**Product**
A five-axis servo take-out robot for small injection moulding presses. It lifts the part and its runner out of the open mould on separate arms and sets them down outside.

**Who needs it**
A rental firm that moves robots between customers' presses. They run for long shifts, are set up by different crews, and are sometimes crashed.

**Volume**
- 400 robots a year

**Work to be done**
- Part with its tool: 3 kg, centre of mass up to 50 mm from the tool face
- Runner: 0.5 kg
- Turn the part from upright to flat
- Travel: at least 1,250 mm along the traverse; 450 mm crosswise and 700 mm vertically for each arm
- Arm centre lines as close as 130 mm
- Descent, pick and return: within 3 s
- Mould open to part set down: within 6.5 s

**Size and mass**
- Parked: at most 2.2 m along the traverse, 1.6 m deep, 2.1 m above the mounting face
- Arms up: nothing more than 50 mm below the mounting face
- At most 250 kg

**Must fit**
- The press's robot plinth: six M12 threads, three rows over 216 mm along the traverse, two rows 170 mm apart
- Tools with four M6 screws on 40 x 40 mm
- Press interface EUROMAP 67, 50 contacts
- 220 V single phase, 3,750 W at most; air at 0.5 MPa

**Safety and use**
- Works inside the press's guard fence, in plastic dust
- Arms stay up when power fails
- The press must not be able to close on an arm, even if software fails
- Moves to another press as one unit
- Worn drive parts can be changed on site with hand tools

**Open**
Processes and suppliers.

# The design

**1. Loads the press sets**

I estimate 112 kg moving along the traverse: frame and control box 55, two carriages 34, two arms 19, loads 3.5. The loaded product arm is 13 kg. The worst pose is the traverse fully out with both arms at the front. The carriages then pull 31 kg at 903 mm and 25.5 kg at 733 mm in front of the beam's centre line, about 460 N m of twist, before the frame's own overhang.

**2. A beam over the press, with a frame reaching forward**

- The beam is a closed two-cell 6063 extrusion, 180 x 122 mm and 1,900 mm long. Fully out, the load stands 670 mm past the last beam bolt. With I = 15 x 10⁶ mm⁴ it sags 1,100 x 670³ / (3 x 69,000 x 15 x 10⁶) = 0.11 mm. Twist adds about 0.45 mm at the product arm. The same section slit open would twist tens of times more.
- A steel tube of this size with 8 mm walls weighs 68 kg against 37 kg, and would use up most of the mass reserve.
- Two 40 x 96 mm members, 260 mm apart, carry the carriages. The arms drop between them, so both members share the weight. They sag about 0.3 mm under both carriages. A single central member would put the arms to one side and twist.
- The welded S235 pedestal ends in a 254 x 200 mm foot. With the traverse out, the overhang pulls the farthest M12 bolts with about 2.5 kN each; the arms' forward reach adds to the rear one.

**3. Two arms 116 mm apart**

The carriages are mirror images on shared rails. The arm rails face each other and the two cross plates stand 6 mm apart, which brings the arm centres to 116 mm. Mirrored carriages can share shoes, cross plates and drive plates.

Each arm is one 60 x 30 mm hollow profile. A telescopic arm would be lower, but adds a second rail and belt to the moving weight. The height limit allows the single stage.

**4. Belts for every servo axis**

A 20 mm ball screw over 1,250 mm may turn at about 1,600 rpm before it whirls. With 20 mm lead that is 0.53 m/s, or 2.1 s for the cycle's 1,104 mm, against a budget of 1.6 s. A rack needs grease above clean parts. I use AT5 belts clamped at both ends. At each drive, two idlers lead the belt round a pulley; both crosswise drives share one belt.

| Axis | Motor, ratio | Speed | Needed | Available |
|---|---|---|---|---|
| Traverse | 750 W, 7:1 | 2.0 m/s | 112 x 5 m/s² = 560 N | 1,060 N limit |
| Crosswise, each | 400 W, 5:1 | 1.5 m/s | 31 x 10 m/s² = 310 N | 756 N peak; 800 N for both |
| Product arm | 750 W, 4:1 | 2.5 m/s | 13 x (9.81 + 12) = 284 N | 287 N rated, 848 N peak |
| Runner arm | 400 W, 5:1 | 2.5 m/s | 9.5 x 21.8 = 207 N | 190 N rated, 567 N peak |

- With rotors and friction added, both vertical drives exceed their rated pull, but only during ramps.
- The traverse pulley loads its reducer with at most 2 x 1,000 + 1,060 = 3,060 N, against 5,500 N allowed.
- The twist puts about 460 / 0.15 / 2 = 1.5 kN on each traverse guide block, and weight adds about 0.3 kN on the front ones. Each is rated 17.8 kN.
- Only the vertical motors need brakes. The product arm's holds 3.2 x 4 / 0.0318 = 402 N against 128 N of weight.

**5. Turning 3 kg at the end of the arm**

The part needs only two angles, so a 32 mm air cylinder replaces a sixth servo. It drives a bronze crosshead, a 70 mm link and an 18 mm crank. Adjustable shock absorbers set both angles.

With the tool flipped, the load's centre is 80 mm from the pin and asks 3 x 9.81 x 0.08 = 2.4 N m. The rod side gives 294 N on a 15 mm lever, 4.4 N m after seal friction. Lifting at 12 m/s² asks 5.2 N m. The cylinder gives just that before friction helps, and the tool plate's own weight comes on top. There is no reserve here.

The runner gripper uses a 25 mm cylinder, toggle links and hardened, toothed jaws.

**6. Electronics that travel with the robot**

A floor cabinet would send about twenty cables and tubes through the traverse chain. With the box on the crosswise frame, ten lines are enough. The box also sits over and behind the beam, where it partly balances the arms. To move the robot, a crew unplugs mains, pendant, press and air, and undoes six bolts. Unbolted, its 210 kg can tip and its carriages can roll. Before any robot leaves the works, it needs lifting points above the parked centre of mass and locks on the traverse and both carriages; the model has neither. On a 20° slope the traverse's 108 kg without loads push with 360 N. The locks' places and strength have to be worked out, and what keeps the drives from running against a forgotten one.

I estimate the parked centre of mass roughly 130 mm in front of the beam's centre line, beyond the beam's edge, so eyes on the beam alone would let the robot tip. Their places, their rating and the slings' way past box and arms have to be worked out from a weighed robot.

- Five cable chains serve the traverse, both crosswise axes and both arms. In the model the product carriage's chain folds into its motor at full stroke; the cause has still to be found. Tubes for wrist and gripper run down inside the arm profiles.
- Force-guided relays signal "mould area free" from the arm-up switches, or from a switch that sees the traverse outside the press. No software is in that path.

**7. Making 400 a year**

- **Extruded:** beam, members and arms. The dies give hollow sections, and only rail seats, windows and holes are cut afterwards.
- **Milled 6061:** carriage plates and brackets. Threads and dowel holes sit in their edges, so main plates are 12 mm or more.
- **Laser cut and folded DC01 or S235:** trays, covers, posts and box, with inside radii of one sheet thickness except at the hood's rounded back.
- **Turned:** idlers, sleeves and spacers, the same three parts for all five drives.
- **Welded, then faced:** the pedestal, so that foot and beam seat are parallel.
- **Moulded ABS:** beam caps, with draft.
- **Bought:** motors, reducers, pulleys, belts, guides, chains, valves, switchgear.

**8. Assembly and service**

1. Dowel and bolt the beam to the pedestal; fit rails, flags, tray and connector box.
2. Fit the traverse carriage and drive; thread and tension the belt.
3. Add both members and the crosswise rails.
4. Slide on the runner carriage's guide blocks and set that carriage on them, built round its arm; then do the same for the product carriage.
5. Tighten the right rail last, following the carriages along it.
6. Thread the crosswise belt; close the frame with tie and nose.
7. Fit chains, then electrics and hood; test brakes and interlocks.

Belts are open-ended, so they change without taking a carriage off. An arm's brake sits in its motor and holds it only through reducer and belt. The design can't be released until each arm has a pin that locks it to its carriage while any of the three is off. The pin must carry the loaded product arm's 128 N; its place and the crew's way to it have still to be worked out, and the model doesn't have it.

Each idler is held by one M8 screw. On the crosswise drives it comes out in place. On the vertical drives the arm stands about 1 mm in front of the screw heads, so it must be taken off first. A fastening that comes out with the arm in place has still to be worked out, and the model doesn't have it. On the traverse drive the carriage plate stands about 1 mm in front of the screw heads, so the drive must be loosened first. The heads reach 6 mm below the plate's top; with its two M6 screws out, the drive lifts 7 mm before its bracket meets the box.

**9. Check against the brief**

| Target | Verdict |
|---|---|
| 400 a year | Processes chosen for it; not costed |
| Travel 1,250 / 450 / 700 mm | Traverse and vertical met: 1,400 and 800 mm or more. Crosswise 500 mm is drawn, but a free 450 mm is not shown until the product carriage's chain is kept off its motor |
| 3 kg and 0.5 kg | Drives met; wrist while lifting to be tested |
| Turn to flat | Met: 90° |
| Arms 130 mm apart | Met: 116 mm |
| 3 s in the mould | Budget 2.6 s; to be tested |
| 6.5 s to set down | Budget 5.8 s; to be tested |
| Parked size | Met: 1.96 x 1.43 x 1.82 m against 2.2 x 1.6 x 2.1 m |
| 50 mm below mounting face | Met at rest: 39 mm. 49.5 mm while the wrist turns leaves 0.5 mm, so the arm's upper position has still to be set against the tolerances |
| 250 kg | Estimated 210 kg; to be weighed |
| Plinth, tool, press plug, supplies | Met: 216 x 170 mm, 40 x 40 mm, 50 contacts, 220 V, 0.5 MPa. Motors are rated 2,700 W in all; the draw with losses and peaks is to be measured against 3,750 W |
| Arms stay up | Met: brakes hold 402 N against 128 N, and 236 N against 93 N |
| No closing on an arm | To be tested: relay circuit without software. Each arm has one arm-up switch and the traverse one outside switch, and only the controller could notice one that sticks; second or self-monitoring switches have to be worked out first for all three |
| Plastic dust | To be tested: belts run open, guide blocks have wipers. The control box's vents and fan still need filters |
| Moves as one unit | Not met yet: six bolts and four connections, but no lifting points or travel locks |
| Drive parts changed with hand tools | Not met yet: no pins to hold the arms; belts change in place, but four of the ten idlers need the arm off and two need the traverse drive loosened |
| Long shifts, crashes | Not shown: life of belts, chains and wrist to be worked out; for crashes see below |

Still open:

- At 12 m/s² the wrist may yield, so the controller must be set to limit the loaded arm to 8 m/s², where the load asks 3 x 17.8 x 0.08 = 4.3 N m against the cylinder's 5.2 before friction. At 8 m/s² 700 mm still takes only 0.59 s.
- The traverse stops stay straight only up to about 0.5 m/s. A full-speed overrun bends them, and they must be replaced. Stiffer stops or longer buffers are needed for robots that get crashed.
- Traverse and crosswise axes have no holding brakes; when power fails, only the drives' dynamic braking slows them. How far they coast with an arm in the mould must be calculated.
- Only the controller and a 6 mm pad keep the carriages apart. A buffer for carriages that meet head-on at 1.5 m/s each has yet to be designed.
- At full stroke the traverse chain's bend begins about 240 mm beyond its tray, carried only by the stops of its links. It needs a longer tray, or proof that the stops last.

design.py (build123d, millimetres) builds the pieces and their assembly, and ends with product, the parts list, where each made piece names the folder of its shop programs. Its other words: bodies: what moves as one, the first standing still; joins: how the copies of a body hold; joints: a tree, each at 0 in the pose drawn; stops: copies that meet at the end of a range; loops: pins that close a linkage; couples: gears, screws, belts and cables; cables: drawn only; order: each copy with the way it comes from, and how far; show: about six seconds of the product at work; stands: false if it is held, hung or bolted down; mounted: what a wall, door or bench holds; yearly: how many are made in a year; spec: the ratings, loads, sizes and flows of such a product; drives: what moves each axis; tools: tool points with their payload. Part 1 of 5:

FILE: design.py
"""Five-axis servo take-out robot for an injection moulding press: traverse Z, crosswise X1 and X2, vertical Y1 and Y2."""
import math
from collections import defaultdict, namedtuple
from contextlib import contextmanager

from build123d import *


RIGHT, LEFT, BACK, FRONT, UP, DOWN = (1, 0, 0), (-1, 0, 0), (0, 1, 0), (0, -1, 0), (0, 0, 1), (0, 0, -1)
ORIGIN = [(0, 0, 0)]


def pair(half, middle=0):
    return (middle - half, middle + half)


def grid(xs, ys, zs):
    """Every point that the given values, or tuples of values, combine to."""
    xs, ys, zs = [v if isinstance(v, (tuple, list, range)) else (v,) for v in (xs, ys, zs)]
    return [(x, y, z) for x in xs for y in ys for z in zs]


# ---- Stock and standards
COVER, SHEET, STOUT, THICK, PLATE, HEAVY = 1.52, 2.66, 3.42, 4.76, 9.53, 12.7  # steel gauges; bends have an inside radius of one thickness
SLAB = 12  # machined aluminium plates
PITCH = {3: 0.5, 4: 0.7, 5: 0.8, 6: 1, 8: 1.25, 12: 1.75}
CORE = {3: 2.5, 4: 3.3, 5: 4.2, 6: 5, 8: 6.8, 12: 10.2}
CLEAR = {3: 3.4, 4: 4.5, 5: 5.5, 6: 6.6, 8: 9, 12: 13.5}
SINK = {4: 7.8, 5: 9.5, 6: 11, 8: 14}
CAP_HEAD = {3: (5.5, 3, 2.5), 4: (7, 4, 3), 5: (8.5, 5, 4), 6: (10, 6, 5), 8: (13, 8, 6), 12: (18, 12, 10)}  # ISO 4762: across, high, key
BUTTON_HEAD = {3: (5.7, 1.65, 2), 4: (7.6, 2.2, 2.5), 5: (9.5, 2.75, 3), 8: (14, 4.4, 5)}  # ISO 7380
WASHER = {4: (4.3, 9, 0.8)}  # ISO 7089: bore, across, thick
NUT = {5: (8, 4.7), 6: (10, 5.2)}  # ISO 4032: across flats, high
CLINCH = {3: (4.2, 6.3, 1.5), 4: (5.4, 7.9, 2), 5: (6.4, 8.7, 2)}  # self-clinching nuts: hole, across, high
DOWEL, DOWEL_PRESS, PIN_PRESS, PIN_PLAY, LEAD_IN = 8, 0.02, 0.01, 0.03, 0.5
SMALL_DOWEL, DOWEL_PLAY, DOWEL_PROUD, DIAMOND_LAND = 5, 0.03, 8, 1  # the second pin of each pair is a diamond pin, which forgives 0.1 of pitch
# Every thread in metal, save those that carry earth, gets medium-strength locking compound; pins and seals are greased.

# ---- Profile rail guides, ISO 12090 sizes 15 and 20
Guide = namedtuple("Guide", "rail_w rail_h waist screw hole head sink high gap wide long steel along across deep")
GUIDE_15 = Guide(15, 15, 11, 4, 4.5, 7.5, 5.3, 28, 4.3, 34, 61.4, 39.4, 26, 26, 5)
GUIDE_20 = Guide(20, 17.5, 14.6, 5, 6, 9.5, 8.5, 30, 4.6, 44, 77.5, 50.5, 36, 32, 6)
RAIL_PITCH = 60

# ---- Fan and standoffs, as sold
FAN_S = 120  # side of the square frame
FAN_T = 25  # depth of the frame
FAN_P = 105  # pitch of the four screw holes
FAN_HOLE = 4.3  # screw hole
FAN_FL = 4  # thickness of each of the two flanges
FAN_BORE = 115.6  # air duct's inner diameter
FAN_HUB = 42  # rotor hub's diameter
FAN_BLADES = 7  # blades
FAN_ARMS = 4  # struts that hold the motor
FAN_ARM = 3.4  # depth of the struts
FAN_WIRE = 1.5  # lead's outer diameter
STANDOFF_M = 3  # both threads, major diameter
STANDOFF_PITCH = 0.5  # thread pitch
STANDOFF_L = 10  # length of the hexagon, the height that it gives
STANDOFF_STUD = 6  # stud length
STANDOFF_AF = 5.5  # width across flats
STANDOFF_DEPTH = 6  # female thread depth

# ---- Pedestal: origin under the middle of the foot
# The foot stands on the press's own robot plinth, 250 or more above the platen, which lifts wrist, tool and part over tie bars and gate.
PLINTH_Z = 39
FOOT_L, FOOT_W, FOOT_T, PEDESTAL_H = 254, 200, 14, 390
FOOT_HOLE, FOOT_HOLES = 14, grid((-108, 0, 108), pair(85), FOOT_T)  # for six M12 bolts on 216 x 170
TOP_X, TOP_W, TOP_T = (-100, 632), 186, 11  # foot and top are faced parallel after welding
TOP_Z = PEDESTAL_H - TOP_T
SIDE_Y = 62
SIDE_OUTLINE = [(-118, FOOT_T), (120, FOOT_T), (163, 133, 60), (612, 293, 30), (616, TOP_Z), (-85, TOP_Z)]
WEB_W = 2 * (SIDE_Y - PLATE)
WEB_X, RIB_X, RIB_H = (-65, 90), 545, 85
BEAM_BOLTS = grid((0, 300, 600), pair(78), TOP_Z)
BEAM_DOWELS = grid(150, pair(78), TOP_Z)

# ---- Traverse beam: origin on its top face, over the foot
BEAM_X, BEAM_W, BEAM_H, BEAM_WALL = (-380, 1520), 180, 122, 8
BEAM_MID = sum(BEAM_X) / 2
BEAM_VOID = [(5, -10, 4), (52, -10, 2), (58, -15, 2), (82, -15, 3), (82, -89, 3), (66, -89, 3), (62, -114, 3), (5, -114, 4)]
SHOULDER = 2
Z_RAIL_Y, Z_RAIL_L = 75, 1780
CAP_L, CAP_W, CAP_H, CAP_WALL, CAP_R = 30, 184, 128, 3, 10
CAP_SCREWS, CAP_FLOOR = grid(0, pair(10), 0), 3
STOP_L, STOP_W, STOP_H, STOP_T, BUFFER_Z = 52, 36, 60, 12, 41
LOW_STOP_H, LOW_BUFFER_Z = 48, 34  # the chain tray passes over the inner stop
STOP_SCREWS = grid((20, 41), 0, STOP_T)  # M8: an overrun at 2 m/s pulls the first with 28 kN, and its thread bears 37
Z_STOP_X, Z_STOP_Y = 892, -66  # from the beam's middle
Z_TRAY_X, Z_TRAY_Y, Z_TRAY_Z, TRAY_LIP = (-30, 1400), 228, -107, 18
Z_GUIDE_X, Z_GUIDE_Z = (480, 700), -42  # the raised stretch of its lip
Z_TRAY_SCREWS = grid(range(0, 1400, 275), BEAM_W / 2 + SHEET, -70)
FLAG_L, FLAG_W, FLAG_SCREWS = 36, 20, grid(pair(10), 0, SHEET)
FLAG_SLOT, Z_SENSOR_Y = 10, (-35, 26, 50)  # the last switch keeps 6 from the steel rail
Z_FLAG_X, Z_FLAG_Y = (3, 1455), (Z_SENSOR_Y[1], 54)  # the outer flag lies beside the belt's anchor
Z_FLAGS = [(x, y, 0) for x, y in zip(Z_FLAG_X, Z_FLAG_Y)]  # the limits trip 2 past the range, ahead of the buffers
ZONE_AT, ZONE_L, ZONE_SCREWS = (1300, Z_SENSOR_Y[0], 0), 310, grid((-130, 0, 130), 0, SHEET)  # its switch tells that the arms are outside the press
JUNCTION_AT, JUNCTION_L, JUNCTION_H, JUNCTION_D, JUNCTION_EAR = (-160, BEAM_W / 2, -61), 190, 116, 70, 18
JUNCTION_SCREWS = grid(pair(JUNCTION_L / 2 + 11), pair(22), COVER)
LUG_T, LOCK_T, LUG_MOUTH = 0.8, 1, (20, 0, 3.5)  # earth lugs
JUNCTION_WINDOW, WINDOW_R, EDGE_WALL, EDGE_LIP = ((-10, 34), (14, 56)), 8, 1, 4  # cable windows and their edge strips
SOCKET_D, STOP_BUTTON_D = 20, 22
SOCKETS = {"Stop button": (-64, 0), "Mains socket": (-18, -24), "Pendant socket": (-18, 24), "Press socket": (40, 0)}
PRESS_FLANGE, PRESS_CUTOUT, PRESS_SCREWS = (pair(28), pair(51)), (pair(24), pair(37)), grid(pair(21), pair(46), 4)  # EUROMAP 67, 50 contacts
REGULATOR_AT, REGULATOR_SCREWS = (-325, BEAM_W / 2, -45), grid(pair(28), 0, 4)

# ---- Belt drives: origin on the reducer's face, z along its shaft, y away from the belt's straight run
BELT_PITCH, BELT_LAND, BELT_BACK, BELT_TOOTH = 5, 0.6, 0.9, 1.2  # AT5; land and back from the pitch line
BELT_W, Z_BELT_W, BELT_PLANE = 25, 30, 39.5
CLAMP_L, CLAMP_T, CLAMP_ROW, GROOVE_W, GROOVE_D = 50, 8, 19, 3.7, 1.3
CLAMP_SCREWS = grid(pair(15), pair(CLAMP_ROW), 0)
Z_CLAMP_SCREWS = grid((-15, 0, 15), pair(CLAMP_ROW), CLAMP_T)
Z_BELT_L, Z_BELT_Z = 1890, 21
Z_ANCHOR_W, Z_ANCHOR_SCREWS = 86, grid(pair(12), pair(35), 10)
JACK_L, JACK_W, JACK_H, JACK_GAP, JACK_SCREW_L = 16, 60, 15, 8, 30  # tensions the Z belt
JACK_SCREWS = grid(JACK_L / 2, pair(22), JACK_H)
Size = namedtuple("Size", "square pilot circle shaft key barrel reducer shoulder")  # servo flanges 60 and 80
SIZE_60, SIZE_80 = Size(60, 50, 70, 14, 5, 64, 102, 24.5), Size(80, 70, 90, 19, 6, 80, 100, 22)
MOTOR_FLANGE, MOTOR_SHAFT, PILOT_H = 8, 30, 3
IDLER_D, IDLER_L, BEARING = 50, 32, (12, 28, 8)  # AT5 with high-flex cords bends backward round 50; bearing 6001
SLEEVE_BORE, SLEEVE_D, SLEEVE_L, SPACER_BORE, SPACER_L = 8.2, 16.5, 43, 12.2, IDLER_L - 2 * BEARING[2]
SLEEVE_COLLAR = BELT_PLANE - SLAB - IDLER_L / 2
SLEEVE_FOOT_D, SLEEVE_FOOT_L = 30, SLEEVE_COLLAR - 2  # bears 80 N m at the Z drive's peak
IDLER_PITCH_R = IDLER_D / 2 + BELT_BACK
END_WASHER_D, IDLER_WASHER_D, IDLER_SEAT = 24, 17, 27.98
Drive = namedtuple("Drive", "size watts motor brake ratio rpm teeth belt offset span")  # offset: pulley to belt; span: pulley to idler
Z_DRIVE = Drive(SIZE_80, 750, 125, False, 7, 4200, 40, Z_BELT_W, 70, 52)  # the load's inertia is 13 times the rotor's
X_DRIVE = Drive(SIZE_60, 400, 111, False, 5, 3000, 30, BELT_W, 24.9, 53)
Y1_DRIVE = Drive(SIZE_80, 750, 165, True, 4, 3000, 40, BELT_W, 35.9, 60)
Y2_DRIVE = Drive(SIZE_60, 400, 150, True, 5, 3750, 40, BELT_W, 35.9, 60)
MOTOR_TORQUE, BRAKE_TORQUE, ROTOR_INERTIA = {400: (1.27, 3.8), 750: (2.4, 7.1)}, {400: 1.5, 750: 3.2}, {400: 0.4, 750: 1.8}  # N m; kg cm2
MOTOR_RPM, GEAR_YIELD, RADIAL_LOAD = (3000, 5000), 0.95, {60: 3200, 80: 5500}  # N at mid shaft, on the reducer's taper roller bearings
# The drives limit a belt's pull, X1 and X2 together, and the slack side sheds 87% of it at most.
# Screws tension the belts to 1000 N on Z, 750 on X, 800 on Y1 and 550 on Y2.
BELT_PULL = {"Z": 1060, "X": 800, "Y": 850}  # N
# Belts and pulleys run open; the robot works inside the guard fence of the press.

# ---- Crosswise frame: origin on the middle of the traverse carriage's top face
FRAME_X, SADDLE_L, SADDLE_W, SADDLE_T = 50, 284, 200, 16
Z_BLOCKS = grid(pair(70), pair(Z_RAIL_Y), -SADDLE_T)
SADDLE_WINDOW, SADDLE_SINK = (pair(80), (-26, 42)), 9
Z_DRIVE_Z = Z_BELT_Z - GUIDE_20.high - SADDLE_T + Z_DRIVE.offset
Z_BRACKET_EAR = 15
Z_BRACKET_SCREWS = grid(pair(88), BELT_PLANE - SLAB / 2, Z_BRACKET_EAR)
MEMBER_X, MEMBER_W, MEMBER_H, MEMBER_Y = 130, 40, 96, (-1080, 122)
MEMBER_WALL, MEMBER_FLANGE = 8, 10
FRAME_HALF = MEMBER_X + MEMBER_W / 2
MEMBER_BOLT_Y, MEMBER_DOWEL_Y = (-50, 20, 85), (-82, 52)
X_RAIL_L, X_RAIL_MID = 880, -556
X_SEAT, X_SEAT_W, X_SEAT_L = 1, 17, X_RAIL_L + 16  # the left rail lies against its seat's outer edge; the right one is lined up from the carriages
CARRIAGE_Z = MEMBER_H - X_SEAT + GUIDE_15.high
X_STOP_Y = pair(X_RAIL_L / 2 + 6, X_RAIL_MID - 2)
TIE_T, TIE_SINK = 30, 6
TIE_SCREWS = grid(pair(10), 0, (MEMBER_FLANGE / 2, MEMBER_H - MEMBER_FLANGE / 2))
NOSE_W, NOSE_H, NOSE_D, NOSE_LIP = 260, 40, 52, 29
NOSE_SCREWS = grid((-106, -90, 90, 106), MEMBER_Y[0] - 13, MEMBER_H + COVER)
X_BELT_Y, X_BELT_X = (-1080, -45), FRAME_HALF + 2 - BELT_BACK
X_ANCHOR_T, X_ANCHOR_DROP = 10, 88
X_ANCHOR_SCREWS = grid(pair(12), (-44, -78), X_ANCHOR_T)
X_TAKE_UP, X_JACK_AT, X_JACK_PIN, X_JACK_POCKET = 9, (3, -61, X_ANCHOR_T / 2), 6, 8.5  # a screw in the rear anchor's edge bears on a pin of the member
X_TRAY_X, X_TRAY_Y, X_TRAY_Z = -296, (-1000, 100), 7
X_TRAY_SCREWS = grid(-FRAME_HALF - SHEET, range(-950, 100, 250), 32)
X_TRAY_TIES, TIE_HOLE = grid(X_TRAY_X, range(-900, 100, 300), X_TRAY_Z + 10), 4.5  # holes for cable ties in its lip
X_FLAG_Y, X_FLAG_Z, X_FLAG_H = (-1022, -94), 78, 35  # each carriage's limit trips 2 past its end of the frame's range, ahead of the buffer
SENSOR_L, SENSOR_W, SENSOR_SCREWS = 34, 18, grid(11, pair(5.5), 16)
SENSOR_BAR_T, SENSOR_BAR_Y = FRAME_HALF - SADDLE_L / 2, (-82, 92)  # flush with the right member: both meet the outer buffer
SENSOR_BAR_SCREWS = grid(SADDLE_L / 2 + SENSOR_BAR_T, (0, 70), -SADDLE_T / 2)
Z_SENSORS = grid(SADDLE_L / 2 + SENSOR_BAR_T, Z_SENSOR_Y, -22)

# ---- Control box, in the frame's coordinates
BOX_Y, BOX_TOP, BOX_SKIRT, BOX_CHAMFER, BOX_R = (-42, 268), 402, 8, 39, 45
BOX_OUTLINE = [(BOX_Y[0], MEMBER_H), (BOX_Y[0], BOX_TOP - BOX_CHAMFER, 2 * COVER), (BOX_Y[0] + BOX_CHAMFER, BOX_TOP, 2 * COVER),
               (BOX_Y[1], BOX_TOP, BOX_R), (BOX_Y[1], BOX_SKIRT)]
BOX_SCREW_Y, BOX_SCREW_Z = (21, 172), 110
CHAIN_NOTCH_Y, CHAIN_NOTCH_Z = 252, 68
VENTS, VENT_L, VENT_W, VENT_ANGLE = grid(range(19, 160, 35), (168, 293), 0), 70, 11, -53
GRILLE_Y, GRILLE_RINGS, GRILLE_SLOT = 102, range(12, 70, 9), 5.5  # ISO 13857: slots under 6 mm, 10 mm from the blades
GAUGES, GAUGE_W, GAUGE_D, GAUGE_STEM = grid(FRAME_HALF, 227, (274, 324)), 32, 22, 12
GAUGE_SCREWS = [(-10, -10, -COVER), (10, 10, -COVER)]
FLOOR_Z, FLOOR_Y, FLOOR_RIM = MEMBER_H + SHEET, (-34, 264), 122
WALL_W, WALL_TOP = 276, 302  # the floor's front is bent up to carry a second rail
FLOOR_SCREW_Y = (-15, 45)
FLOOR_WINDOWS = [((-100, -45), (62, 135)), ((45, 100), (85, 135))]
PANEL_Y, PANEL_W, PANEL_TOP = 232, 244, 364
PANEL_SCREWS = grid((-100, 0, 100), 252, FLOOR_Z + SHEET)
FAN_SCREWS = grid(pair(FAN_P / 2), pair(FAN_P / 2), FAN_FL)
SERVO_DRIVES, SERVO_DRIVE, SERVO_DRIVE_SCREWS = grid(range(-92, 93, 46), 270, 0), (42, 146, 130), grid(0, pair(80), 4)
DRIVE_PLUGS = {"bus": 60, "inputs": 40, "link": 20, "chopper": 0, "mains": -20, "encoder": -40, "motor": -60}
PLUG_H, CONTROLLER_ROWS = 10, (-28, 0, 28)
DIN_AT = {"panel": (0, PANEL_Y, 148), "wall": (-22, FLOOR_Y[0], 280)}  # top-hat rails EN 60715, 35 x 7.5
DIN_L, DIN_SCREWS = 244, grid(pair(100), 0, 1)
Module = namedtuple("Module", "rail places wide high deep")
SWITCHGEAR = {"Terminal strip": Module("panel", [92], 40, 56, 48), "Contactor": Module("panel", [15, -40], 45, 58, 73),
              "Breaker": Module("wall", [-103], 36, 85, 70), "Mains filter": Module("wall", [-61], 44, 90, 62),
              "Power supply": Module("wall", [19], 105, 90, 58), "Safety relay": Module("wall", [99], 45, 100, 115)}
RESISTOR_AT, RESISTOR_SCREWS = (-10, PANEL_Y + SHEET, 165.5), grid(pair(88), 0, 3)
CONTROLLER_AT, CONTROLLER, CONTROLLER_SCREWS = (-56, 14, FLOOR_Z), (84, 84, 56), grid(pair(48), 0, 3)
BOARD_AT, BOARD_L, BOARD_W, BOARD_T = (62, 26, FLOOR_Z), 120, 104, 1.6
BOARD_HOLES = grid((-42, 0, 42), pair(33), 0)
BOARD_PLUGS = {"brake 1": (-50, 44), "brake 2": (-39, 44), "Y1": (-26, 44), "Y2": (-11, 44), "safety": (6, 44), "supply": (21, 44), "fan": (32, 44), "outside": (45, 44),
               "controller": (-36, -44), "descent": (-10, -45), "press": (26, -45)}
Z_CHAIN_BRACKET_SCREWS = grid(pair(9, MEMBER_X), MEMBER_Y[1] + SHEET, MEMBER_H - MEMBER_FLANGE / 2)

# ---- Carriages: origin between the tops of the four guide blocks; hand 1 is the product side, -1 its mirror image
ROLE, NUMBER = {1: "Product", -1: "Runner"}, {1: 1, -1: 2}
CARRIAGE_Y, CARRIAGE_HALF = {1: -403, -1: -233}, 84
X_BLOCK_Y = pair(48)
RISER_W, RISER_L, RISER_H = 34, 36, 28
DECK_X, DECK_HALF, DECK_TOP = (108, 208), CARRIAGE_HALF - COVER, RISER_H + SLAB
DECK_MID = RISER_H + SLAB / 2
X_DRIVE_X = X_BELT_X + X_DRIVE.offset
X_COVER_Z, X_COVER_EDGE = -48, 156
X_COVER_SCREWS = grid(DECK_X[1] + COVER, (-60, 0, 60), DECK_MID)
X_COVER_END_SCREW = [(163, -CARRIAGE_HALF, DECK_MID)]
X_SENSOR_AT = (108, -DECK_HALF - STOUT, 9)
X_SENSOR_PLATE_SCREWS = grid((116, 128), -DECK_HALF - STOUT, DECK_MID)
ARM_W, ARM_D, ARM_Y, ARM_Z = 60, 30, 27, -442
CROSS_Y = ARM_Y + ARM_D / 2 + GUIDE_15.high + SLAB / 2
HANGER_X, HANGER_FRONT, HANGER_Z, HANGER_CORNER = (-96, -84), -28, -298, 25
CROSS_EDGE = 55
CROSS_OUTLINE = [(HANGER_X[1], HANGER_Z), (CROSS_EDGE, HANGER_Z, 5), (CROSS_EDGE, -110, 20), (104, -20, 10), (104, RISER_H),
                 (-40, RISER_H, 10), (-60, 16, 10), (HANGER_X[1], 16)]
CROSS_TOP_SCREWS, CROSS_TOP_DOWELS = grid((48, 72, 96), CROSS_Y, DECK_TOP), grid((60, 84), CROSS_Y, RISER_H)
CROSS_SIDE_SCREWS = grid(HANGER_X[0], CROSS_Y, (-45, -140, -205, -280))
CROSS_SIDE_DOWELS = grid(HANGER_X[1], CROSS_Y, (-90, -245))
CROSS_PAD = [(60, SLAB / 2, -20)]
Y_BLOCK_Z, Y_DRIVE_Z = (-8, -262), -211
Y_STOP_AT, Y_STOP_W, Y_STOP_H, Y_STOP_L = (-19.5, CROSS_Y - SLAB / 2, -135), 22, 26, 60  # between the guide blocks
Y_STOP_SCREWS, Y_BUFFERS = grid(pair(8), 0, Y_STOP_H - 8), grid(pair(Y_STOP_L / 2), 0, 15)
Y_BUFFER = (22, 32)  # an arm at full speed squeezes it by half, with 6 kN; the screws of stop and striker bear 13
SHOE_T, SHOE_SINK = 16, 5
SHOE_SCREWS = grid(sum(HANGER_X) / 2, (-15, 15, 45, 75), SHOE_T - SHOE_SINK)
SHOE_DOWELS = grid(sum(HANGER_X) / 2, (0, 60), 0)
GUARD_W, GUARD_SCREW_Z = 60, (-192, -255)
GUARD_EDGE = 35  # the belt's anchor and its screws pass this edge when the arm runs into its buffer
Y_SENSOR_AT = (CROSS_EDGE, 22, -242)
Y_SENSOR_PLATE_SCREWS = grid(CROSS_EDGE + STOUT, CROSS_Y, (-195, -250))
POST_W, POST_D, POST_TOP, POST_WINDOW = 70, 34, 308, (pair(25), (60, 134))
POST_SCREWS = grid(-SHEET, (-5, 13), SHOE_T / 2)
POST_FOOT_D, POST_FOOT_W, POST_FOOT_TOP = 32, 54, 54
POST_FOOT_SCREWS, POST_WEB_SCREWS = grid(19, pair(10), POST_FOOT_TOP), grid(-SHEET, pair(20), POST_FOOT_TOP - 7)
VALVE_D, VALVE_TOP, FILTER_Y, FILTER_Z = 56, 34, (-56, 20), -26

# ---- Arms: origin at the foot of the product arm's profile, the rail toward +y
ARM_SPAN, Y_RAIL_Z, Y_RAIL_L = {1: (0, 1490), -1: (12, 1510)}, 100, {1: 1280, -1: 1400}
ARM_VOID = (pair(20), (-10, 8))
ARM_SIDE = ARM_W / 2 - ARM_VOID[0][1]
ARM_GROOVE_X, ARM_GROOVE_W, ARM_GROOVE_D = 14, 3, 0.6  # extruded beside the rail's seat
ARM_DRAIN, ARM_DRAIN_D = (15, 42), 4.5
ARM_WINDOW, ARM_WINDOW_Z = (35, 28), (53, 1150)  # ways for the tubes
ARM_CAP_SCREWS = grid(pair(25), 0, SHEET)
Y_BELT_X, Y_BELT_Y, Y_BELT_Z = HANGER_X[0] + BELT_PLANE, ARM_D / 2 + CLAMP_T + BELT_BACK, (80, 1235)
Y_ANCHOR_SCREWS = grid(-25, ARM_D / 2 + CLAMP_T, (76, 127)) + grid(25, ARM_D / 2 + CLAMP_T, (76, 91))
Y_ANCHOR_Z, Y_ANCHOR_EDGE = (68, 135), -GUIDE_15.wide / 2 - 1  # its ear passes between idler and guide block
LUG_L, LUG_SINK, LUG_Z = 36, 9, (1258, 1298)
LUG_SCREWS = grid(-ARM_W / 2 - LUG_L, pair(5.5, sum(ARM_VOID[1]) / 2), pair(13, sum(LUG_Z) / 2))
PULL_SCREW = [(Y_BELT_X, 27, LUG_Z[1])]
TENSIONER_HEAD = (CLAMP_L / 2 + 1, CLAMP_L / 2 + 13)
STRIKER_X, STRIKER_L, STRIKER_W, STRIKER_H, Y_OVERRUN = -24, 30, 12, 20, 5
STRIKER_SCREWS = grid(pair(8), 0, STRIKER_H)
Y_FLAG_AT = (ARM_W / 2, 0, 200)
HOOD_X, HOOD_Y, HOOD_Z = (-15, ARM_W / 2), {1: -80, -1: -66}, (1068, 1086, 1160, 1358)  # chain bracket: tab, slope's foot, slope's head, top
HOOD_SIDE_SCREWS = grid(ARM_W / 2 + COVER, -6, range(1103, 1344, 80))
HOOD_TAB_SCREWS = grid((-5, 13), -ARM_D / 2 - COVER, 1075)
SPIGOT_H, SPIGOT_PLAY, SPIGOT_SCREW_X = 26, 0.5, -5  # two screws draw the spigot into a corner of the profile

# ---- Wrist and gripper: origin under the cylinder head
Ram = namedtuple("Ram", "wide deep head bore floor screws ports")
WRIST = Ram(50, 40, 28, 32, -57, (19.5, 14), (-8, -54))
GRIPPER = Ram(40, 34, 34, 25, -38, (15, 12), (-8, -35))
AIR_MPA, RAM_YIELD = 0.5, 0.85
ROD_D, PISTON_T, BUSH_D, BUSH_L, CORD, GLAND, GLAND_W = 12, 14, 20, 12, 2, 1.65, 2.6
BUSH_PRESS, BUSH_PLAY = 0.05, 0.07  # the bore closes by 0.02 when the bush is pressed in
PISTON_GAP, SEAL_Z, BAND_Z, BAND_W, BAND_T = 0.2, -4, -10, 4, 1.5  # a guide band keeps the piston off its hard anodised bore
CROWN_KEY, CROWN_KEY_DEPTH, CROWN_PILOT = 6, 6, (6.1, 9)  # hexagon socket that screws the rod home before the head goes on
WRIST_PISTON_Z, WRIST_SLOT_W, WRIST_SLOT_Z, FLIP_Z = -37, 26, -96, -220
CRANK, LINK_L, LINK_SLOT, LINK_PIN, FLIP_PIN = 18, 70, 5.2, 6, 8
CRANK_Y = -CRANK * math.sin(math.radians(45))
CROSSHEAD_PIN_Z = FLIP_Z + CRANK_Y + math.sqrt(LINK_L**2 - CRANK_Y**2)
CROSSHEAD_TOP, ROD_THREAD = -123, 12
WAY_GAP, WAY_W, WAY_END, WAY_PLAY = 20, 12, -182, 0.1  # a slideway on each cheek takes the link's side thrust from the crosshead
FLIP_W, FLIP_GAP, FLIP_T, FLIP_TOE, FLIP_HEEL = 54, 23, 7, -38, 34
FLIP_NOTCH_W, FLIP_NOTCH_Y = 20, -26
FLIP_STOPS = {1: grid(pair(19), WRIST.deep / 2, FLIP_Z + 30), -1: grid(pair(19), -WRIST.deep / 2, FLIP_Z + 20)}  # against the heel at 0; clear of the tool's holes at 90
DAMPER_M, DAMPER_PITCH, DAMPER_L, DAMPER_THREAD, DAMPER_NUT = 6, 0.5, 32, 14, (8, 2)  # shock absorbers, whose noses are the stops and set both angles
FLIP_SENSORS, FLIP_SENSOR_LOCK_X = grid(-WAY_GAP / 2 - 0.2, 0, (-169, -101)), -19  # each sees the crosshead at one end of its stroke
FLIP_PIN_LOCK = [(19, WRIST.deep / 2, FLIP_Z)]
KNUCKLE_SCREWS = grid(pair(7.8), 6, -FLIP_GAP - 3)
TOOL_HOLES = grid(pair(20), pair(20, -9), -FLIP_GAP)  # four M6 on 40 x 40 for the suction tool
AIR_BLOCK_AT, AIR_BLOCK_L, AIR_PORTS = (WRIST.wide / 2, 0, -38), 83, range(15, 76, 15)
AIR_BLOCK_SCREWS, FITTING_H, BANJO_H, BANJO_L = grid(6, pair(15), 0), 18, 8, 18
GRIP_PISTON_Z, GRIP_SLOT_W, GRIP_SLOT_Z, GRIP_END = -16, 14, -100, -186
JAW_X, JAW_Z, JAW_L, JAW_PIN = 13, -178, 62, 5
JAW_TAIL, JAW_FACE, JAW_PAD = (2.5, 0, 22), 0.2 - JAW_X, -35
JAW_GROOVES, JAW_FLUTES, TOOTH_H = range(-6, 7, 2), range(-56, -36, 7), 0.9  # vees along and across the pad leave teeth that bite the sprue
TOGGLE_X, TOGGLE_L, TOGGLE_PIN, EYE_WALL = 5, 12, 4, 2.5
TOGGLE_Z = JAW_Z + JAW_TAIL[2] + math.sqrt(TOGGLE_L**2 - (JAW_X + JAW_TAIL[0] - TOGGLE_X) ** 2)
JAW_PIN_LOCKS = grid(pair(JAW_X), 12, GRIP_END)
GRIP_SENSOR_AT, PROBE_D, PROBE_L = (-JAW_X - 0.9, 3, -30), 4, 25  # in one jaw, set 0.5 from the other; a 2 mm runner adds 1 to that gap
GRIP_SENSOR_LOCK_X = -2
GRIP_SWITCH_AT, GRIP_SWITCH_SCREWS, GRIP_SWITCH_PLUG = (-ARM_W / 2 - 1, 0, 18), grid(0, pair(9), 4), (-6, 0, 32)

# ---- Cable chains: origin at the fixed pivot, x toward the bend, z toward the moving run
Link = namedtuple("Link", "name pitch high wide bar bend row")
Z_LINK, X_LINK = Link("Z", 46, 44, 90, 24, 41, 32), Link("X", 46, 42, 58, 18, 34, 16)
Y_LINK = {1: Link("Y1", 56, 38, 58, 24, 50, 9), -1: Link("Y2", 56, 38, 44, 24, 50, 9)}
CHEEK, CHAIN_PLAY, CHAIN_PIN, BACK_BEND, SEAT_BEND, END_PROUD, END_SCREW, END_PLATE, COMB_L = 3.4, 0.2, 13, 3, 1.5, 1.5, 40, 6, 10
Z_CHAIN_Y, Z_CHAIN_FIXED, Z_CHAIN_END = 173, 899, (149, 39)
X_CHAIN_X, X_CHAIN_FIXED, X_CHAIN_END_Y, X_CHAIN_END_Z = {1: -194, -1: -257}, {1: -635, -1: -425}, {1: -75, -1: -40}, 118
Y_CHAIN_Y, Y_CHAIN_FIXED, Y_CHAIN_END = {1: -21, -1: 14}, 214, 1258
CHAIN_LINKS, CHAIN_SAG = {"Z": 27, "X1": 14, "X2": 18, "Y1": 23, "Y2": 23}, {"Z": 1.5, "X1": 5, "X2": 4, "Y1": 0, "Y2": 0}

TRAVEL = {"Z": (-180, 1220), "X1": (0, 500), "X2": (-20, 500), "Y1": (0, 800), "Y2": (0, 850), "flip": (0, 90), "grip": (0, 5)}


# ======== Features

def brick(x, y, z, mode=Mode.ADD):
    """A box between two values on each axis."""
    with Locations((sum(x) / 2, sum(y) / 2, sum(z) / 2)):
        Box(abs(x[1] - x[0]), abs(y[1] - y[0]), abs(z[1] - z[0]), mode=mode)


def outline(corners):
    """A polygon; a third value rounds that corner."""
    with BuildSketch() as sketch:
        Polygon(*[c[:2] for c in corners], align=None)
        for c in corners:
            if len(c) > 2 and c[2]:
                fillet(sketch.vertices().sort_by_distance((c[0], c[1], 0))[0], c[2])
    return sketch.sketch


def oblong(u, v, r=0):
    return [(u[0], v[0], r), (u[1], v[0], r), (u[1], v[1], r), (u[0], v[1], r)]


def both_sides(half):
    """An outline from its right half."""
    return half + [(-c[0], *c[1:]) for c in reversed(half)]


def prism(axis, span, profile, mode=Mode.ADD):
    """A sketch, or a list of corners in the other two coordinates, extruded along x, y or z."""
    plane, way = {"x": (Plane.YZ, RIGHT), "y": (Plane.XZ, BACK), "z": (Plane.XY, UP)}[axis]
    sketch = outline(profile) if isinstance(profile, list) else profile
    extrude(Pos(Vector(way) * min(span)) * (plane * sketch), abs(span[1] - span[0]), dir=way, mode=mode)


def facing(point, way, x=None):
    """The place at a point whose z axis lies along way."""
    return Plane(point, x_dir=x, z_dir=way).location


def post(points, way, d, length, mode=Mode.ADD):
    with Locations(*[facing(p, way) for p in points]):
        Cylinder(d / 2, length, align=(Align.CENTER, Align.CENTER, Align.MIN), mode=mode)


def drill(points, way, d, depth):
    post(points, way, d, depth, Mode.SUBTRACT)


def tap(points, way, m, depth):
    """Blind threads, with the core hole three pitches deeper."""
    drill(points, way, m, depth)
    drill(points, way, CORE[m], depth + 3 * PITCH[m])


def lead_in(points, way, d):
    with Locations(*[facing(p, way) for p in points]):
        Cone(d / 2 + LEAD_IN, d / 2 - LEAD_IN, 2 * LEAD_IN, align=(Align.CENTER, Align.CENTER, Align.MIN), mode=Mode.SUBTRACT)


def dowel_seats(points, way):
    """Blind holes that the small dowels are pressed into."""
    drill(points, way, SMALL_DOWEL - DOWEL_PRESS, DOWEL_PROUD + 2)


def dowel_holes(points, way, d, depth):
    """Holes that slip over dowels."""
    drill(points, way, d + DOWEL_PLAY, depth)
    lead_in(points, way, d + DOWEL_PLAY)


def clinch_holes(points, way, m):
    drill(points, way, CLINCH[m][0], SHEET)


def counterbore(points, way, m, sink, depth):
    drill(points, way, CLEAR[m], depth)
    drill(points, way, SINK[m], sink)


def slots(points, length, width, angle=0):
    with BuildSketch() as sketch:
        with Locations(*[p[:2] for p in points]):
            SlotOverall(length, width, rotation=angle)
    return sketch.sketch


def turned(profile):
    """A profile of (radius, z) revolved about z."""
    revolve(Plane.XZ * outline(profile), Axis.Z)


def folded(path, t):
    """The section of a bent sheet whose metal lies left of the path; a third value is a larger inside radius."""
    points = [Vector(p[0], p[1]) for p in path]
    normals = [Vector(a.Y - b.Y, b.X - a.X).normalized() for a, b in zip(points, points[1:])]
    near, far = [], []
    for given, p, a, b in zip(path, points, normals[:1] + normals, normals + normals[-1:]):
        q, turn, r = p + (a + b) * (t / (1 + a.dot(b))), a.cross(b).Z, given[2] if len(given) > 2 else t
        radii = (0, 0) if abs(turn) < 1e-6 else (r + t, r) if turn > 0 else (r, r + t)
        near.append((p.X, p.Y, radii[0]))
        far.append((q.X, q.Y, radii[1]))
    return near + far[::-1]


def flat(plane, corners, t):
    extrude(plane * outline(corners), t, dir=plane.z_dir)


def flange(plane, a, b, angle, t, corners):
    """Bends the sheet along a to b and adds the flange, which lies left of that line: a length, or its corners. Gives the flange's plane."""
    start, end = plane.from_local_coords(a), plane.from_local_coords(b)
    edge, width = Plane(start, x_dir=end - start, z_dir=plane.z_dir), (end - start).length
    centre = Pos(0, 0, 2 * t if angle > 0 else -t)
    revolve(edge * (Plane.XZ * outline(oblong((0, width), (0, t)))), Axis((edge.location * centre).position, edge.x_dir * angle), abs(angle))
    beyond = Plane(edge.location * centre * Rot(angle, 0, 0) * centre.inverse())
    flat(beyond, corners if isinstance(corners, list) else oblong((0, width), (0, corners)), t)
    return beyond


def setback(angle, r):
    return r * math.tan(math.radians(angle) / 2)


def on(place, points):
    """Points of a piece, seen from the piece that it is placed on."""
    return [tuple((place * Pos(p)).position) for p in points]


def shifted(points, x=0, y=0, z=0):
    return on(Pos(x, y, z), points)


def handed(points, hand):
    return [(x, hand * y, z) for x, y, z in points]


# ======== Places and hole patterns that several pieces share

PEDESTAL = Pos(0, 0, PLINTH_Z)
BEAM = PEDESTAL * Pos(0, 0, PEDESTAL_H + BEAM_H)
FRAME = BEAM * Pos(FRAME_X, 0, GUIDE_20.high + SADDLE_T)
CARRIAGE = {hand: FRAME * Pos(0, y, CARRIAGE_Z) for hand, y in CARRIAGE_Y.items()}
ARM = {hand: CARRIAGE[hand] * Pos(0, hand * ARM_Y, ARM_Z) for hand in CARRIAGE}
TURN = {1: Rot(0, 0, 0), -1: Rot(0, 0, 180)}
CAPS = [facing((x, 0, (SHOULDER - BEAM_H) / 2), way, BACK) for x, way in zip(BEAM_X, (LEFT, RIGHT))]
Z_STOPS = [Pos(BEAM_MID + s * Z_STOP_X, Z_STOP_Y, 0) * TURN[s] for s in (-1, 1)]
Z_ANCHORS = [Pos(x, 0, 0) for x in pair((Z_BELT_L - CLAMP_L) / 2, BEAM_MID)]
Z_JACK = Z_ANCHORS[0] * Pos(CLAMP_L / 2 + JACK_GAP, 0, 0)
JUNCTION, REGULATOR = facing(JUNCTION_AT, BACK, RIGHT), facing(REGULATOR_AT, BACK, RIGHT)
BEAM_EARTH, BOX_EARTH = JUNCTION * Pos(30, -20, 0) * TURN[-1], Pos(128, 136, FLOOR_Z) * Rot(0, 0, 90)
HOOD_EARTH = facing((100, BOX_Y[1] - COVER, 150), FRONT, UP)
X_STOPS = [Pos(-MEMBER_X, y, MEMBER_H) * Rot(0, 0, turn) for y, turn in zip(X_STOP_Y, pair(90))]
NOSE = facing((0, MEMBER_Y[0] - TIE_T - 1 - NOSE_D - COVER, MEMBER_H / 2 - 0.2), BACK, RIGHT)
X_BELT_Z = CARRIAGE_Z + DECK_TOP - BELT_PLANE
X_ANCHORS = [facing((FRAME_HALF, y, X_BELT_Z), RIGHT, BACK) for y in (X_BELT_Y[0] + CLAMP_L / 2, X_BELT_Y[1] - CLAMP_L / 2)]
X_FLAGS = [facing((MEMBER_X - MEMBER_W / 2, y, X_FLAG_Z), LEFT, FRONT) for y in X_FLAG_Y]
Y_FLAG = facing(Y_FLAG_AT, RIGHT, UP)
PANEL = facing((0, PANEL_Y, 0), FRONT, RIGHT)
RAILS = {"panel": facing(DIN_AT["panel"], FRONT, RIGHT), "wall": facing(DIN_AT["wall"], BACK, LEFT)}
RESISTOR = facing(RESISTOR_AT, BACK, RIGHT)
FAN = Pos(0, GRILLE_Y, PANEL_TOP + SHEET)
Z_UNIT = facing((0, BELT_PLANE, Z_DRIVE_Z), FRONT, RIGHT)
X_UNIT = facing((X_DRIVE_X, 0, DECK_TOP), DOWN, BACK)
Y_UNIT = {hand: facing((HANGER_X[0], hand * (ARM_Y + Y_BELT_Y - Y1_DRIVE.offset), Y_DRIVE_Z), RIGHT, (0, 0, hand)) for hand in CARRIAGE}
POST = {hand: Pos(-FRAME_HALF, y, 0) for hand, y in Y_CHAIN_Y.items()}
Y_STOP = {hand: facing(handed([Y_STOP_AT], hand)[0], (0, -hand, 0), UP) for hand in CARRIAGE}
GRIP_SWITCH = facing(GRIP_SWITCH_AT, LEFT, UP)


def rail_holes(length, z=0):
    count = (length - 14) // RAIL_PITCH + 1
    return grid([RAIL_PITCH * (k - (count - 1) / 2) for k in range(count)], 0, z)


def block_holes(guide, z=0):
    return grid(pair(guide.along / 2), pair(guide.across / 2), z)


def flange_holes(size, z=0):
    corner = pair(size.circle / 2 * math.cos(math.radians(45)))
    return grid(corner, corner, z)


def idler_points(drive, z=0):
    return grid(pair(drive.span), IDLER_PITCH_R - drive.offset, z)


def pitch_radius(drive):
    return drive.teeth * BELT_PITCH / (2 * math.pi)


def belt_rise(drive):
    """The angle by which an idler turns the belt, in radians."""
    x, y, _ = idler_points(drive)[1]
    return math.asin((pitch_radius(drive) + IDLER_PITCH_R) / math.hypot(x, y)) - math.atan2(y, x)


def bight_length(drive):
    """What the loop over idlers and pulley adds to the belt's straight run."""
    radii, (x, y, _) = pitch_radius(drive) + IDLER_PITCH_R, idler_points(drive)[1]
    return 2 * (radii * belt_rise(drive) + math.sqrt(x * x + y * y - radii**2) - x)


def seat(link):
    """From a chain's pivot line to the face that its end links are screwed to."""
    return link.high / 2 + END_PROUD


def end_row(link, middle=0):
    return pair(link.row, middle)


def y_rail_place(hand):
    return facing((0, hand * ARM_D / 2, Y_RAIL_Z + Y_RAIL_L[hand] / 2), (0, hand, 0), UP)


def spigot_screws(hand):
    """Point and way of the screw in the side wall, and of that in the rail's wall."""
    z = ARM_SPAN[hand][0] + SPIGOT_H / 2
    return list(zip(on(TURN[hand], [(ARM_W / 2, sum(ARM_VOID[1]) / 2, z), (SPIGOT_SCREW_X, ARM_D / 2, z)]), ((hand, 0, 0), (0, hand, 0))))


def strikers(hand):
    """Each meets its buffer just beyond an end of the arm's range."""
    low, high = pair((Y_STOP_L + STRIKER_L) / 2 + Y_BUFFER[1] + Y_OVERRUN, Y_STOP_AT[2] - ARM_Z)
    return [facing((STRIKER_X, hand * ARM_D / 2, z), (0, hand, 0), UP) for z in (low, high + TRAVEL[f"Y{NUMBER[hand]}"][1])]


def panel_nuts():
    """Thread, points and the side on which the clinch nuts stand."""
    carried = [q for at in SERVO_DRIVES for q in on(PANEL * Pos(at), SERVO_DRIVE_SCREWS)] + on(RAILS["panel"], DIN_SCREWS)
    return [(4, [(x, PANEL_Y + SHEET, z) for x, _, z in carried], BACK), (4, [(x, PANEL_Y, z) for x, _, z in on(RESISTOR, RESISTOR_SCREWS)], FRONT),
            (4, [(x, y, PANEL_TOP) for x, y, _ in on(FAN, FAN_SCREWS)], DOWN)]


def floor_nuts():
    under = {5: PANEL_SCREWS + on(BOX_EARTH, ORIGIN), 4: on(Pos(CONTROLLER_AT), CONTROLLER_SCREWS), 3: on(Pos(BOARD_AT), BOARD_HOLES)}
    rims = [(4, grid(-way[0] * (FRAME_HALF - COVER - SHEET), BOX_SCREW_Y, BOX_SCREW_Z), way) for way in (RIGHT, LEFT)]
    wall = (4, on(RAILS["wall"], [(x, y, -SHEET) for x, y, _ in DIN_SCREWS]), FRONT)
    return [(m, [(x, y, MEMBER_H) for x, y, _ in points], DOWN) for m, points in under.items()] + rims + [wall]


def drive_seat(unit, drive):
    """Pilot bore, flange holes and idler threads in the plate that carries a reducer."""
    way = Plane(unit).z_dir
    drill(on(unit, ORIGIN), way, drive.size.pilot, SLAB)
    for z, inward in ((0, way), (SLAB, -way)):
        lead_in(on(unit, [(0, 0, z)]), inward, drive.size.pilot)
    drill(on(unit, flange_holes(drive.size)), way, CLEAR[5], SLAB)
    drill(on(unit, idler_points(drive)), way, 8, SLAB)


def belt_grooves(z):
    """Ten grooves for AT5 teeth across a clamping face."""
    with Locations((0, 0, z)):
        with GridLocations(BELT_PITCH, 0, CLAMP_L // BELT_PITCH, 1):
            Box(GROOVE_W, 2 * CLAMP_L, 2 * GROOVE_D, mode=Mode.SUBTRACT)


# ======== Pedestal and beam

def make_foot_plate():
    with BuildPart() as p:
        prism("z", (0, FOOT_T), oblong(pair(FOOT_L / 2), pair(FOOT_W / 2), 12))
        drill(FOOT_HOLES, DOWN, FOOT_HOLE, FOOT_T)
    return p.part


def make_pedestal_side():
    with BuildPart() as p:
        prism("y", pair(PLATE / 2), SIDE_OUTLINE)
    return p.part


def make_pedestal_web():
    with BuildPart() as p:
        brick(pair(PLATE / 2), pair(WEB_W / 2), (FOOT_T, TOP_Z))
        drill([(-PLATE / 2, 0, 280)], RIGHT, 40, PLATE)  # vents the welded box
    return p.part


def make_pedestal_rib():
    with BuildPart() as p:
        brick(pair(PLATE / 2), pair(WEB_W / 2), (-RIB_H, 0))
    return p.part


def make_pedestal_top():
    with BuildPart() as p:
        prism("z", (TOP_Z, PEDESTAL_H), oblong(TOP_X, pair(TOP_W / 2), 6))
        drill(BEAM_BOLTS, UP, CLEAR[12], TOP_T)
        drill(BEAM_DOWELS, UP, DOWEL - DOWEL_PRESS, TOP_T)
    return p.part


def beam_section(stock=0):
    """The two-cell extrusion; stock is what is milled off between the rail shoulders."""
    edge, half = Z_RAIL_Y + GUIDE_20.rail_w / 2, BEAM_W / 2
    with BuildSketch() as sketch:
        add(outline(both_sides([(half, -BEAM_H, 4), (half, SHOULDER, 1.5), (edge - stock, SHOULDER), (edge - stock, stock)])))
        for side in (1, -1):
            add(outline([(side * y, z, r) for y, z, r in BEAM_VOID]), mode=Mode.SUBTRACT)
    return sketch.sketch


def make_beam():
    roof, rail_roof = -BEAM_VOID[0][1], -BEAM_VOID[2][1]
    with BuildPart() as p:
        prism("x", BEAM_X, beam_section())
        drill([q for y in pair(Z_RAIL_Y) for q in shifted(rail_holes(Z_RAIL_L), BEAM_MID, y)], DOWN, 5, rail_roof)
        drill([q for s in Z_STOPS for q in on(s, shifted(STOP_SCREWS, z=-STOP_T))], DOWN, 8, rail_roof)
        drill([(x, y, 0) for a in Z_ANCHORS for x, y, _ in on(a, Z_ANCHOR_SCREWS)], DOWN, 6, roof)
        drill(on(Z_JACK, shifted(JACK_SCREWS, z=-JACK_H)), DOWN, 6, roof)
        drill([q for x, y, _ in Z_FLAGS for q in shifted(FLAG_SCREWS, x, y, -SHEET)], DOWN, 4, rail_roof)
        drill(shifted(ZONE_SCREWS, *ZONE_AT[:2], -SHEET), DOWN, 4, roof)
        tap(shifted(BEAM_BOLTS, z=-TOP_Z - BEAM_H), UP, 12, 22)
        dowel_holes(shifted(BEAM_DOWELS, z=-TOP_Z - BEAM_H), UP, DOWEL, 14)
        behind = Z_TRAY_SCREWS + on(JUNCTION, JUNCTION_SCREWS) + on(BEAM_EARTH, ORIGIN) + on(REGULATOR, REGULATOR_SCREWS)
        drill([(x, BEAM_W / 2, z) for x, _, z in behind], FRONT, 5, BEAM_WALL)
        for cap in CAPS:
            tap(on(cap, CAP_SCREWS), -Plane(cap).z_dir, 5, 12)
    return p.part


def make_beam_cap():
    with BuildPart() as p:
        for inset, mode in ((0, Mode.ADD), (CAP_WALL, Mode.SUBTRACT)):
            with BuildPart(mode=mode) as shell:
                with BuildSketch():
                    RectangleRounded(CAP_W - 2 * inset, CAP_H - 2 * inset, CAP_R + 2 - inset)
                extrude(amount=CAP_L - inset, taper=2)
                fillet(shell.edges().group_by(Axis.Z)[-1], CAP_R - inset)
        # one screw well for both screws
        extrude(slots(ORIGIN, 37, 17, 90), CAP_L - CAP_WALL + 1, taper=-1)
        extrude(Pos(0, 0, CAP_FLOOR) * slots(ORIGIN, 32, 12, 90), CAP_L, taper=-1, mode=Mode.SUBTRACT)
        fillet(p.edges().filter_by(Plane.XY).filter_by(lambda e: abs(e.center().X) < 20 and abs(e.center().Y) < 30 and e.center().Z > 1), 1)
        drill(CAP_SCREWS, UP, CLEAR[5], CAP_FLOOR)
    return p.part


def make_stop(high=STOP_H, buffer=BUFFER_Z):
    with BuildPart() as p:
        prism("x", (0, STOP_T), both_sides([(STOP_W / 2, 0), (STOP_W / 2, high, 6)]))
        brick((0, STOP_L), pair(STOP_W / 2), (0, STOP_T))
        drill(STOP_SCREWS, DOWN, CLEAR[8], STOP_T)
        drill([(0, 0, buffer)], RIGHT, 6, STOP_T)
    return p.part


def make_low_stop():
    return make_stop(LOW_STOP_H, LOW_BUFFER_Z)


def make_z_belt_anchor():
    land, foot = Z_BELT_Z - BELT_LAND, Z_ANCHOR_SCREWS[0][2]
    with BuildPart() as p:
        prism("z", (0, foot), oblong(pair(CLAMP_L / 2), pair(Z_ANCHOR_W / 2), 3))
        brick(pair(CLAMP_L / 2), pair(CLAMP_L / 2), (0, land))
        belt_grooves(land)
        prism("z", (0, foot), slots(Z_ANCHOR_SCREWS, 13, CLEAR[6]), Mode.SUBTRACT)
        drill(shifted(Z_CLAMP_SCREWS, z=-CLAMP_T), UP, 5, land)
    return p.part

def make_z_belt_clamp():
    with BuildPart() as p:
        prism("z", (0, CLAMP_T), oblong(pair(CLAMP_L / 2), pair(CLAMP_L / 2), 2))
        drill(Z_CLAMP_SCREWS, DOWN, CLEAR[5], CLAMP_T)
    return p.part


def make_jack_block():
    """Its screw pushes the inner anchor along its slots until the belt has its pretension."""
    with BuildPart() as p:
        prism("z", (0, JACK_H), oblong((0, JACK_L), pair(JACK_W / 2), 2))
        drill(JACK_SCREWS, DOWN, CLEAR[6], JACK_H)
        drill([(0, 0, JACK_H / 2)], RIGHT, 6, JACK_L)
    return p.part


def make_flag(high=FLAG_W / 2):
    with BuildPart() as p:
        prism("z", (0, SHEET), oblong(pair(FLAG_L / 2), (-FLAG_W / 2, high), 2))
        prism("z", (0, SHEET), slots(FLAG_SCREWS, FLAG_SLOT, CLEAR[4]), Mode.SUBTRACT)  # the slots set the switching point
    return p.part


def make_x_flag():
    return make_flag(X_FLAG_H)


def make_zone_strip():
    with BuildPart() as p:
        prism("z", (0, SHEET), oblong(pair(ZONE_L / 2), pair(FLAG_W / 2), 2))
        prism("z", (0, SHEET), slots(ZONE_SCREWS, FLAG_SLOT, CLEAR[4]), Mode.SUBTRACT)
    return p.part


def make_z_chain_tray():
    low = Z_TRAY_Z - SHEET
    with BuildPart() as p:
        prism("x", Z_TRAY_X, folded([(BEAM_W / 2, low + 52), (BEAM_W / 2, low), (Z_TRAY_Y, low), (Z_TRAY_Y, Z_GUIDE_Z)], SHEET))
        for span in zip(Z_TRAY_X, Z_GUIDE_X):
            brick(span, (Z_TRAY_Y - SHEET, Z_TRAY_Y), (low + TRAY_LIP, Z_GUIDE_Z), Mode.SUBTRACT)
        drill(Z_TRAY_SCREWS, FRONT, CLEAR[5], SHEET)
        drill(grid(Z_CHAIN_FIXED - END_SCREW, end_row(Z_LINK, Z_CHAIN_Y), low), UP, CLEAR[5], SHEET)
    return p.part


def make_connector_box():
    x, y = JUNCTION_L / 2 - 2 * COVER, JUNCTION_H / 2 - 2 * COVER
    face = Plane((0, 0, JUNCTION_D), RIGHT, DOWN)
    with BuildPart() as p:
        flat(face, oblong(pair(x), pair(y)), COVER)
        for s in (1, -1):
            flange(face, (-s * (x - 2), s * y), (s * (x - 2), s * y), 90, COVER, JUNCTION_D - 2 * COVER - 0.5)
            end = flange(face, (s * x, s * (y - 2)), (s * x, -s * (y - 2)), 90, COVER, JUNCTION_D - 4 * COVER)
            flange(end, (0, JUNCTION_D - 4 * COVER), (2 * y - 4, JUNCTION_D - 4 * COVER), -90, COVER, JUNCTION_EAR)
        drill(JUNCTION_SCREWS, DOWN, CLEAR[5], COVER)
        for name, d in (("Mains socket", SOCKET_D), ("Pendant socket", SOCKET_D), ("Stop button", STOP_BUTTON_D)):
            drill([(*SOCKETS[name], JUNCTION_D)], DOWN, d + 0.3, COVER)
        prism("z", (JUNCTION_D - COVER, JUNCTION_D), Pos(SOCKETS["Press socket"]) * outline(oblong(*PRESS_CUTOUT, 2)), Mode.SUBTRACT)
        clinch_holes([(u, v, JUNCTION_D) for u, v, _ in shifted(PRESS_SCREWS, *SOCKETS["Press socket"])], DOWN, 4)
        prism("x", (x, JUNCTION_L / 2), oblong(*JUNCTION_WINDOW, WINDOW_R), Mode.SUBTRACT)
    return p.part


# ======== Belt drives

def make_idler():
    r, seat_r, half, deep = IDLER_D / 2, IDLER_SEAT / 2, IDLER_L / 2, BEARING[2]
    end = [(seat_r - 2, half - deep), (seat_r, half - deep), (seat_r, half - 0.5), (seat_r + 0.5, half), (r - 0.5, half), (r, half - 0.5)]
    with BuildPart() as p:
        turned(end + [(x, -z) for x, z in reversed(end)])
    return p.part


def make_idler_sleeve():
    r = BEARING[0] / 2
    with BuildPart() as p:
        turned([(0, 0), (SLEEVE_FOOT_D / 2, 0), (SLEEVE_FOOT_D / 2, SLEEVE_FOOT_L), (SLEEVE_D / 2, SLEEVE_FOOT_L), (SLEEVE_D / 2, SLEEVE_COLLAR),
                (r, SLEEVE_COLLAR), (r, SLEEVE_L - 0.5), (r - 0.5, SLEEVE_L), (0, SLEEVE_L)])
        drill(ORIGIN, UP, SLEEVE_BORE, SLEEVE_L)
    return p.part


def make_idler_spacer():
    with BuildPart() as p:
        post(ORIGIN, UP, SLEEVE_D, SPACER_L)
        drill(ORIGIN, UP, SPACER_BORE, SPACER_L)
    return p.part


def make_idler_washer():
    with BuildPart() as p:
        post(ORIGIN, UP, IDLER_WASHER_D, THICK)
        drill(ORIGIN, UP, SLEEVE_BORE + 0.2, THICK)
    return p.part


def make_end_washer():
    with BuildPart() as p:
        post(ORIGIN, UP, END_WASHER_D, SHEET)
        drill(ORIGIN, UP, CLEAR[5], SHEET)
    return p.part


def make_belt_clamp():
    with BuildPart() as p:
        brick(pair(CLAMP_L / 2), pair(CLAMP_L / 2), (-CLAMP_T, 0))
        belt_grooves(0)
        drill(CLAMP_SCREWS, DOWN, 5, CLAMP_T)
    return p.part


# ======== Traverse carriage and crosswise frame

def make_saddle():
    with BuildPart() as p:
        prism("z", (-SADDLE_T, 0), oblong(pair(SADDLE_L / 2), pair(SADDLE_W / 2), 4))
        prism("z", (-SADDLE_T, 0), oblong(*SADDLE_WINDOW, 7), Mode.SUBTRACT)
        counterbore([q for x, y, _ in Z_BLOCKS for q in shifted(block_holes(GUIDE_20), x, y)], DOWN, 5, SADDLE_SINK, SADDLE_T)
        drill(grid(pair(MEMBER_X), MEMBER_BOLT_Y, 0), DOWN, 8, SADDLE_T)
        drill(grid(pair(MEMBER_X), MEMBER_DOWEL_Y, 0), DOWN, DOWEL - DOWEL_PRESS, SADDLE_T)
        drill(shifted(Z_BRACKET_SCREWS, z=-Z_BRACKET_EAR), DOWN, 6, SADDLE_T)
        tap([(SADDLE_L / 2, y, z) for _, y, z in SENSOR_BAR_SCREWS], LEFT, 5, 10)
    return p.part


def make_z_motor_bracket():
    half = [(67, -19, 4), (67, 0, 7), (96, 0), (96, Z_BRACKET_EAR, 2), (72, Z_BRACKET_EAR, 7), (44, Z_DRIVE_Z + 44, 7)]
    with BuildPart() as p:
        prism("y", (BELT_PLANE - SLAB, BELT_PLANE), both_sides(half))
        drive_seat(Z_UNIT, Z_DRIVE)
        drill(Z_BRACKET_SCREWS, DOWN, CLEAR[6], Z_BRACKET_EAR)
    return p.part


def make_sensor_bar():
    with BuildPart() as p:
        brick((0, SENSOR_BAR_T), SENSOR_BAR_Y, (-SADDLE_T, -1))
        drill([(SENSOR_BAR_T, y, z) for _, y, z in SENSOR_BAR_SCREWS], LEFT, CLEAR[5], SENSOR_BAR_T)
        drill([(SENSOR_BAR_T, y, z) for at in Z_SENSORS for _, y, z in on(facing(at, RIGHT, UP), SENSOR_SCREWS)], LEFT, 3, SENSOR_BAR_T)
    return p.part


def member_section(stock=0):
    with BuildSketch() as sketch:
        add(outline(both_sides([(MEMBER_W / 2, 0, 2), (MEMBER_W / 2, MEMBER_H + stock)])))
        add(outline(oblong(pair(MEMBER_W / 2 - MEMBER_WALL), (MEMBER_FLANGE, MEMBER_H - MEMBER_FLANGE), 3)), mode=Mode.SUBTRACT)
    return sketch.sketch


def member(seat_edge):
    """What the two crosswise members share."""
    prism("y", MEMBER_Y, member_section())
    prism("z", (MEMBER_H - X_SEAT, MEMBER_H), oblong((seat_edge, seat_edge + X_SEAT_W), pair(X_SEAT_L / 2, X_RAIL_MID), 7), Mode.SUBTRACT)
    drill([(0, X_RAIL_MID + along, MEMBER_H) for along, _, _ in rail_holes(X_RAIL_L)], DOWN, 4, MEMBER_FLANGE)
    drill(grid(0, FLOOR_SCREW_Y, MEMBER_H), DOWN, 5, MEMBER_FLANGE)
    drill(grid(0, MEMBER_BOLT_Y, MEMBER_H), DOWN, SINK[8], MEMBER_FLANGE)  # way in for the bolts and their key
    drill(grid(0, MEMBER_BOLT_Y, 0), UP, CLEAR[8], MEMBER_FLANGE)
    dowel_holes(grid(0, MEMBER_DOWEL_Y, 0), UP, DOWEL, MEMBER_FLANGE)
    tap(shifted(TIE_SCREWS, y=MEMBER_Y[0]), BACK, 5, 13)


def make_left_member():
    with BuildPart() as p:
        member(-GUIDE_15.rail_w / 2)
        drill([q for s in X_STOPS for q in shifted(on(s, STOP_SCREWS), MEMBER_X, z=-STOP_T)], DOWN, 8, MEMBER_FLANGE)
        drill(shifted(X_TRAY_SCREWS, MEMBER_X + SHEET), RIGHT, 5, MEMBER_WALL)
    return p.part
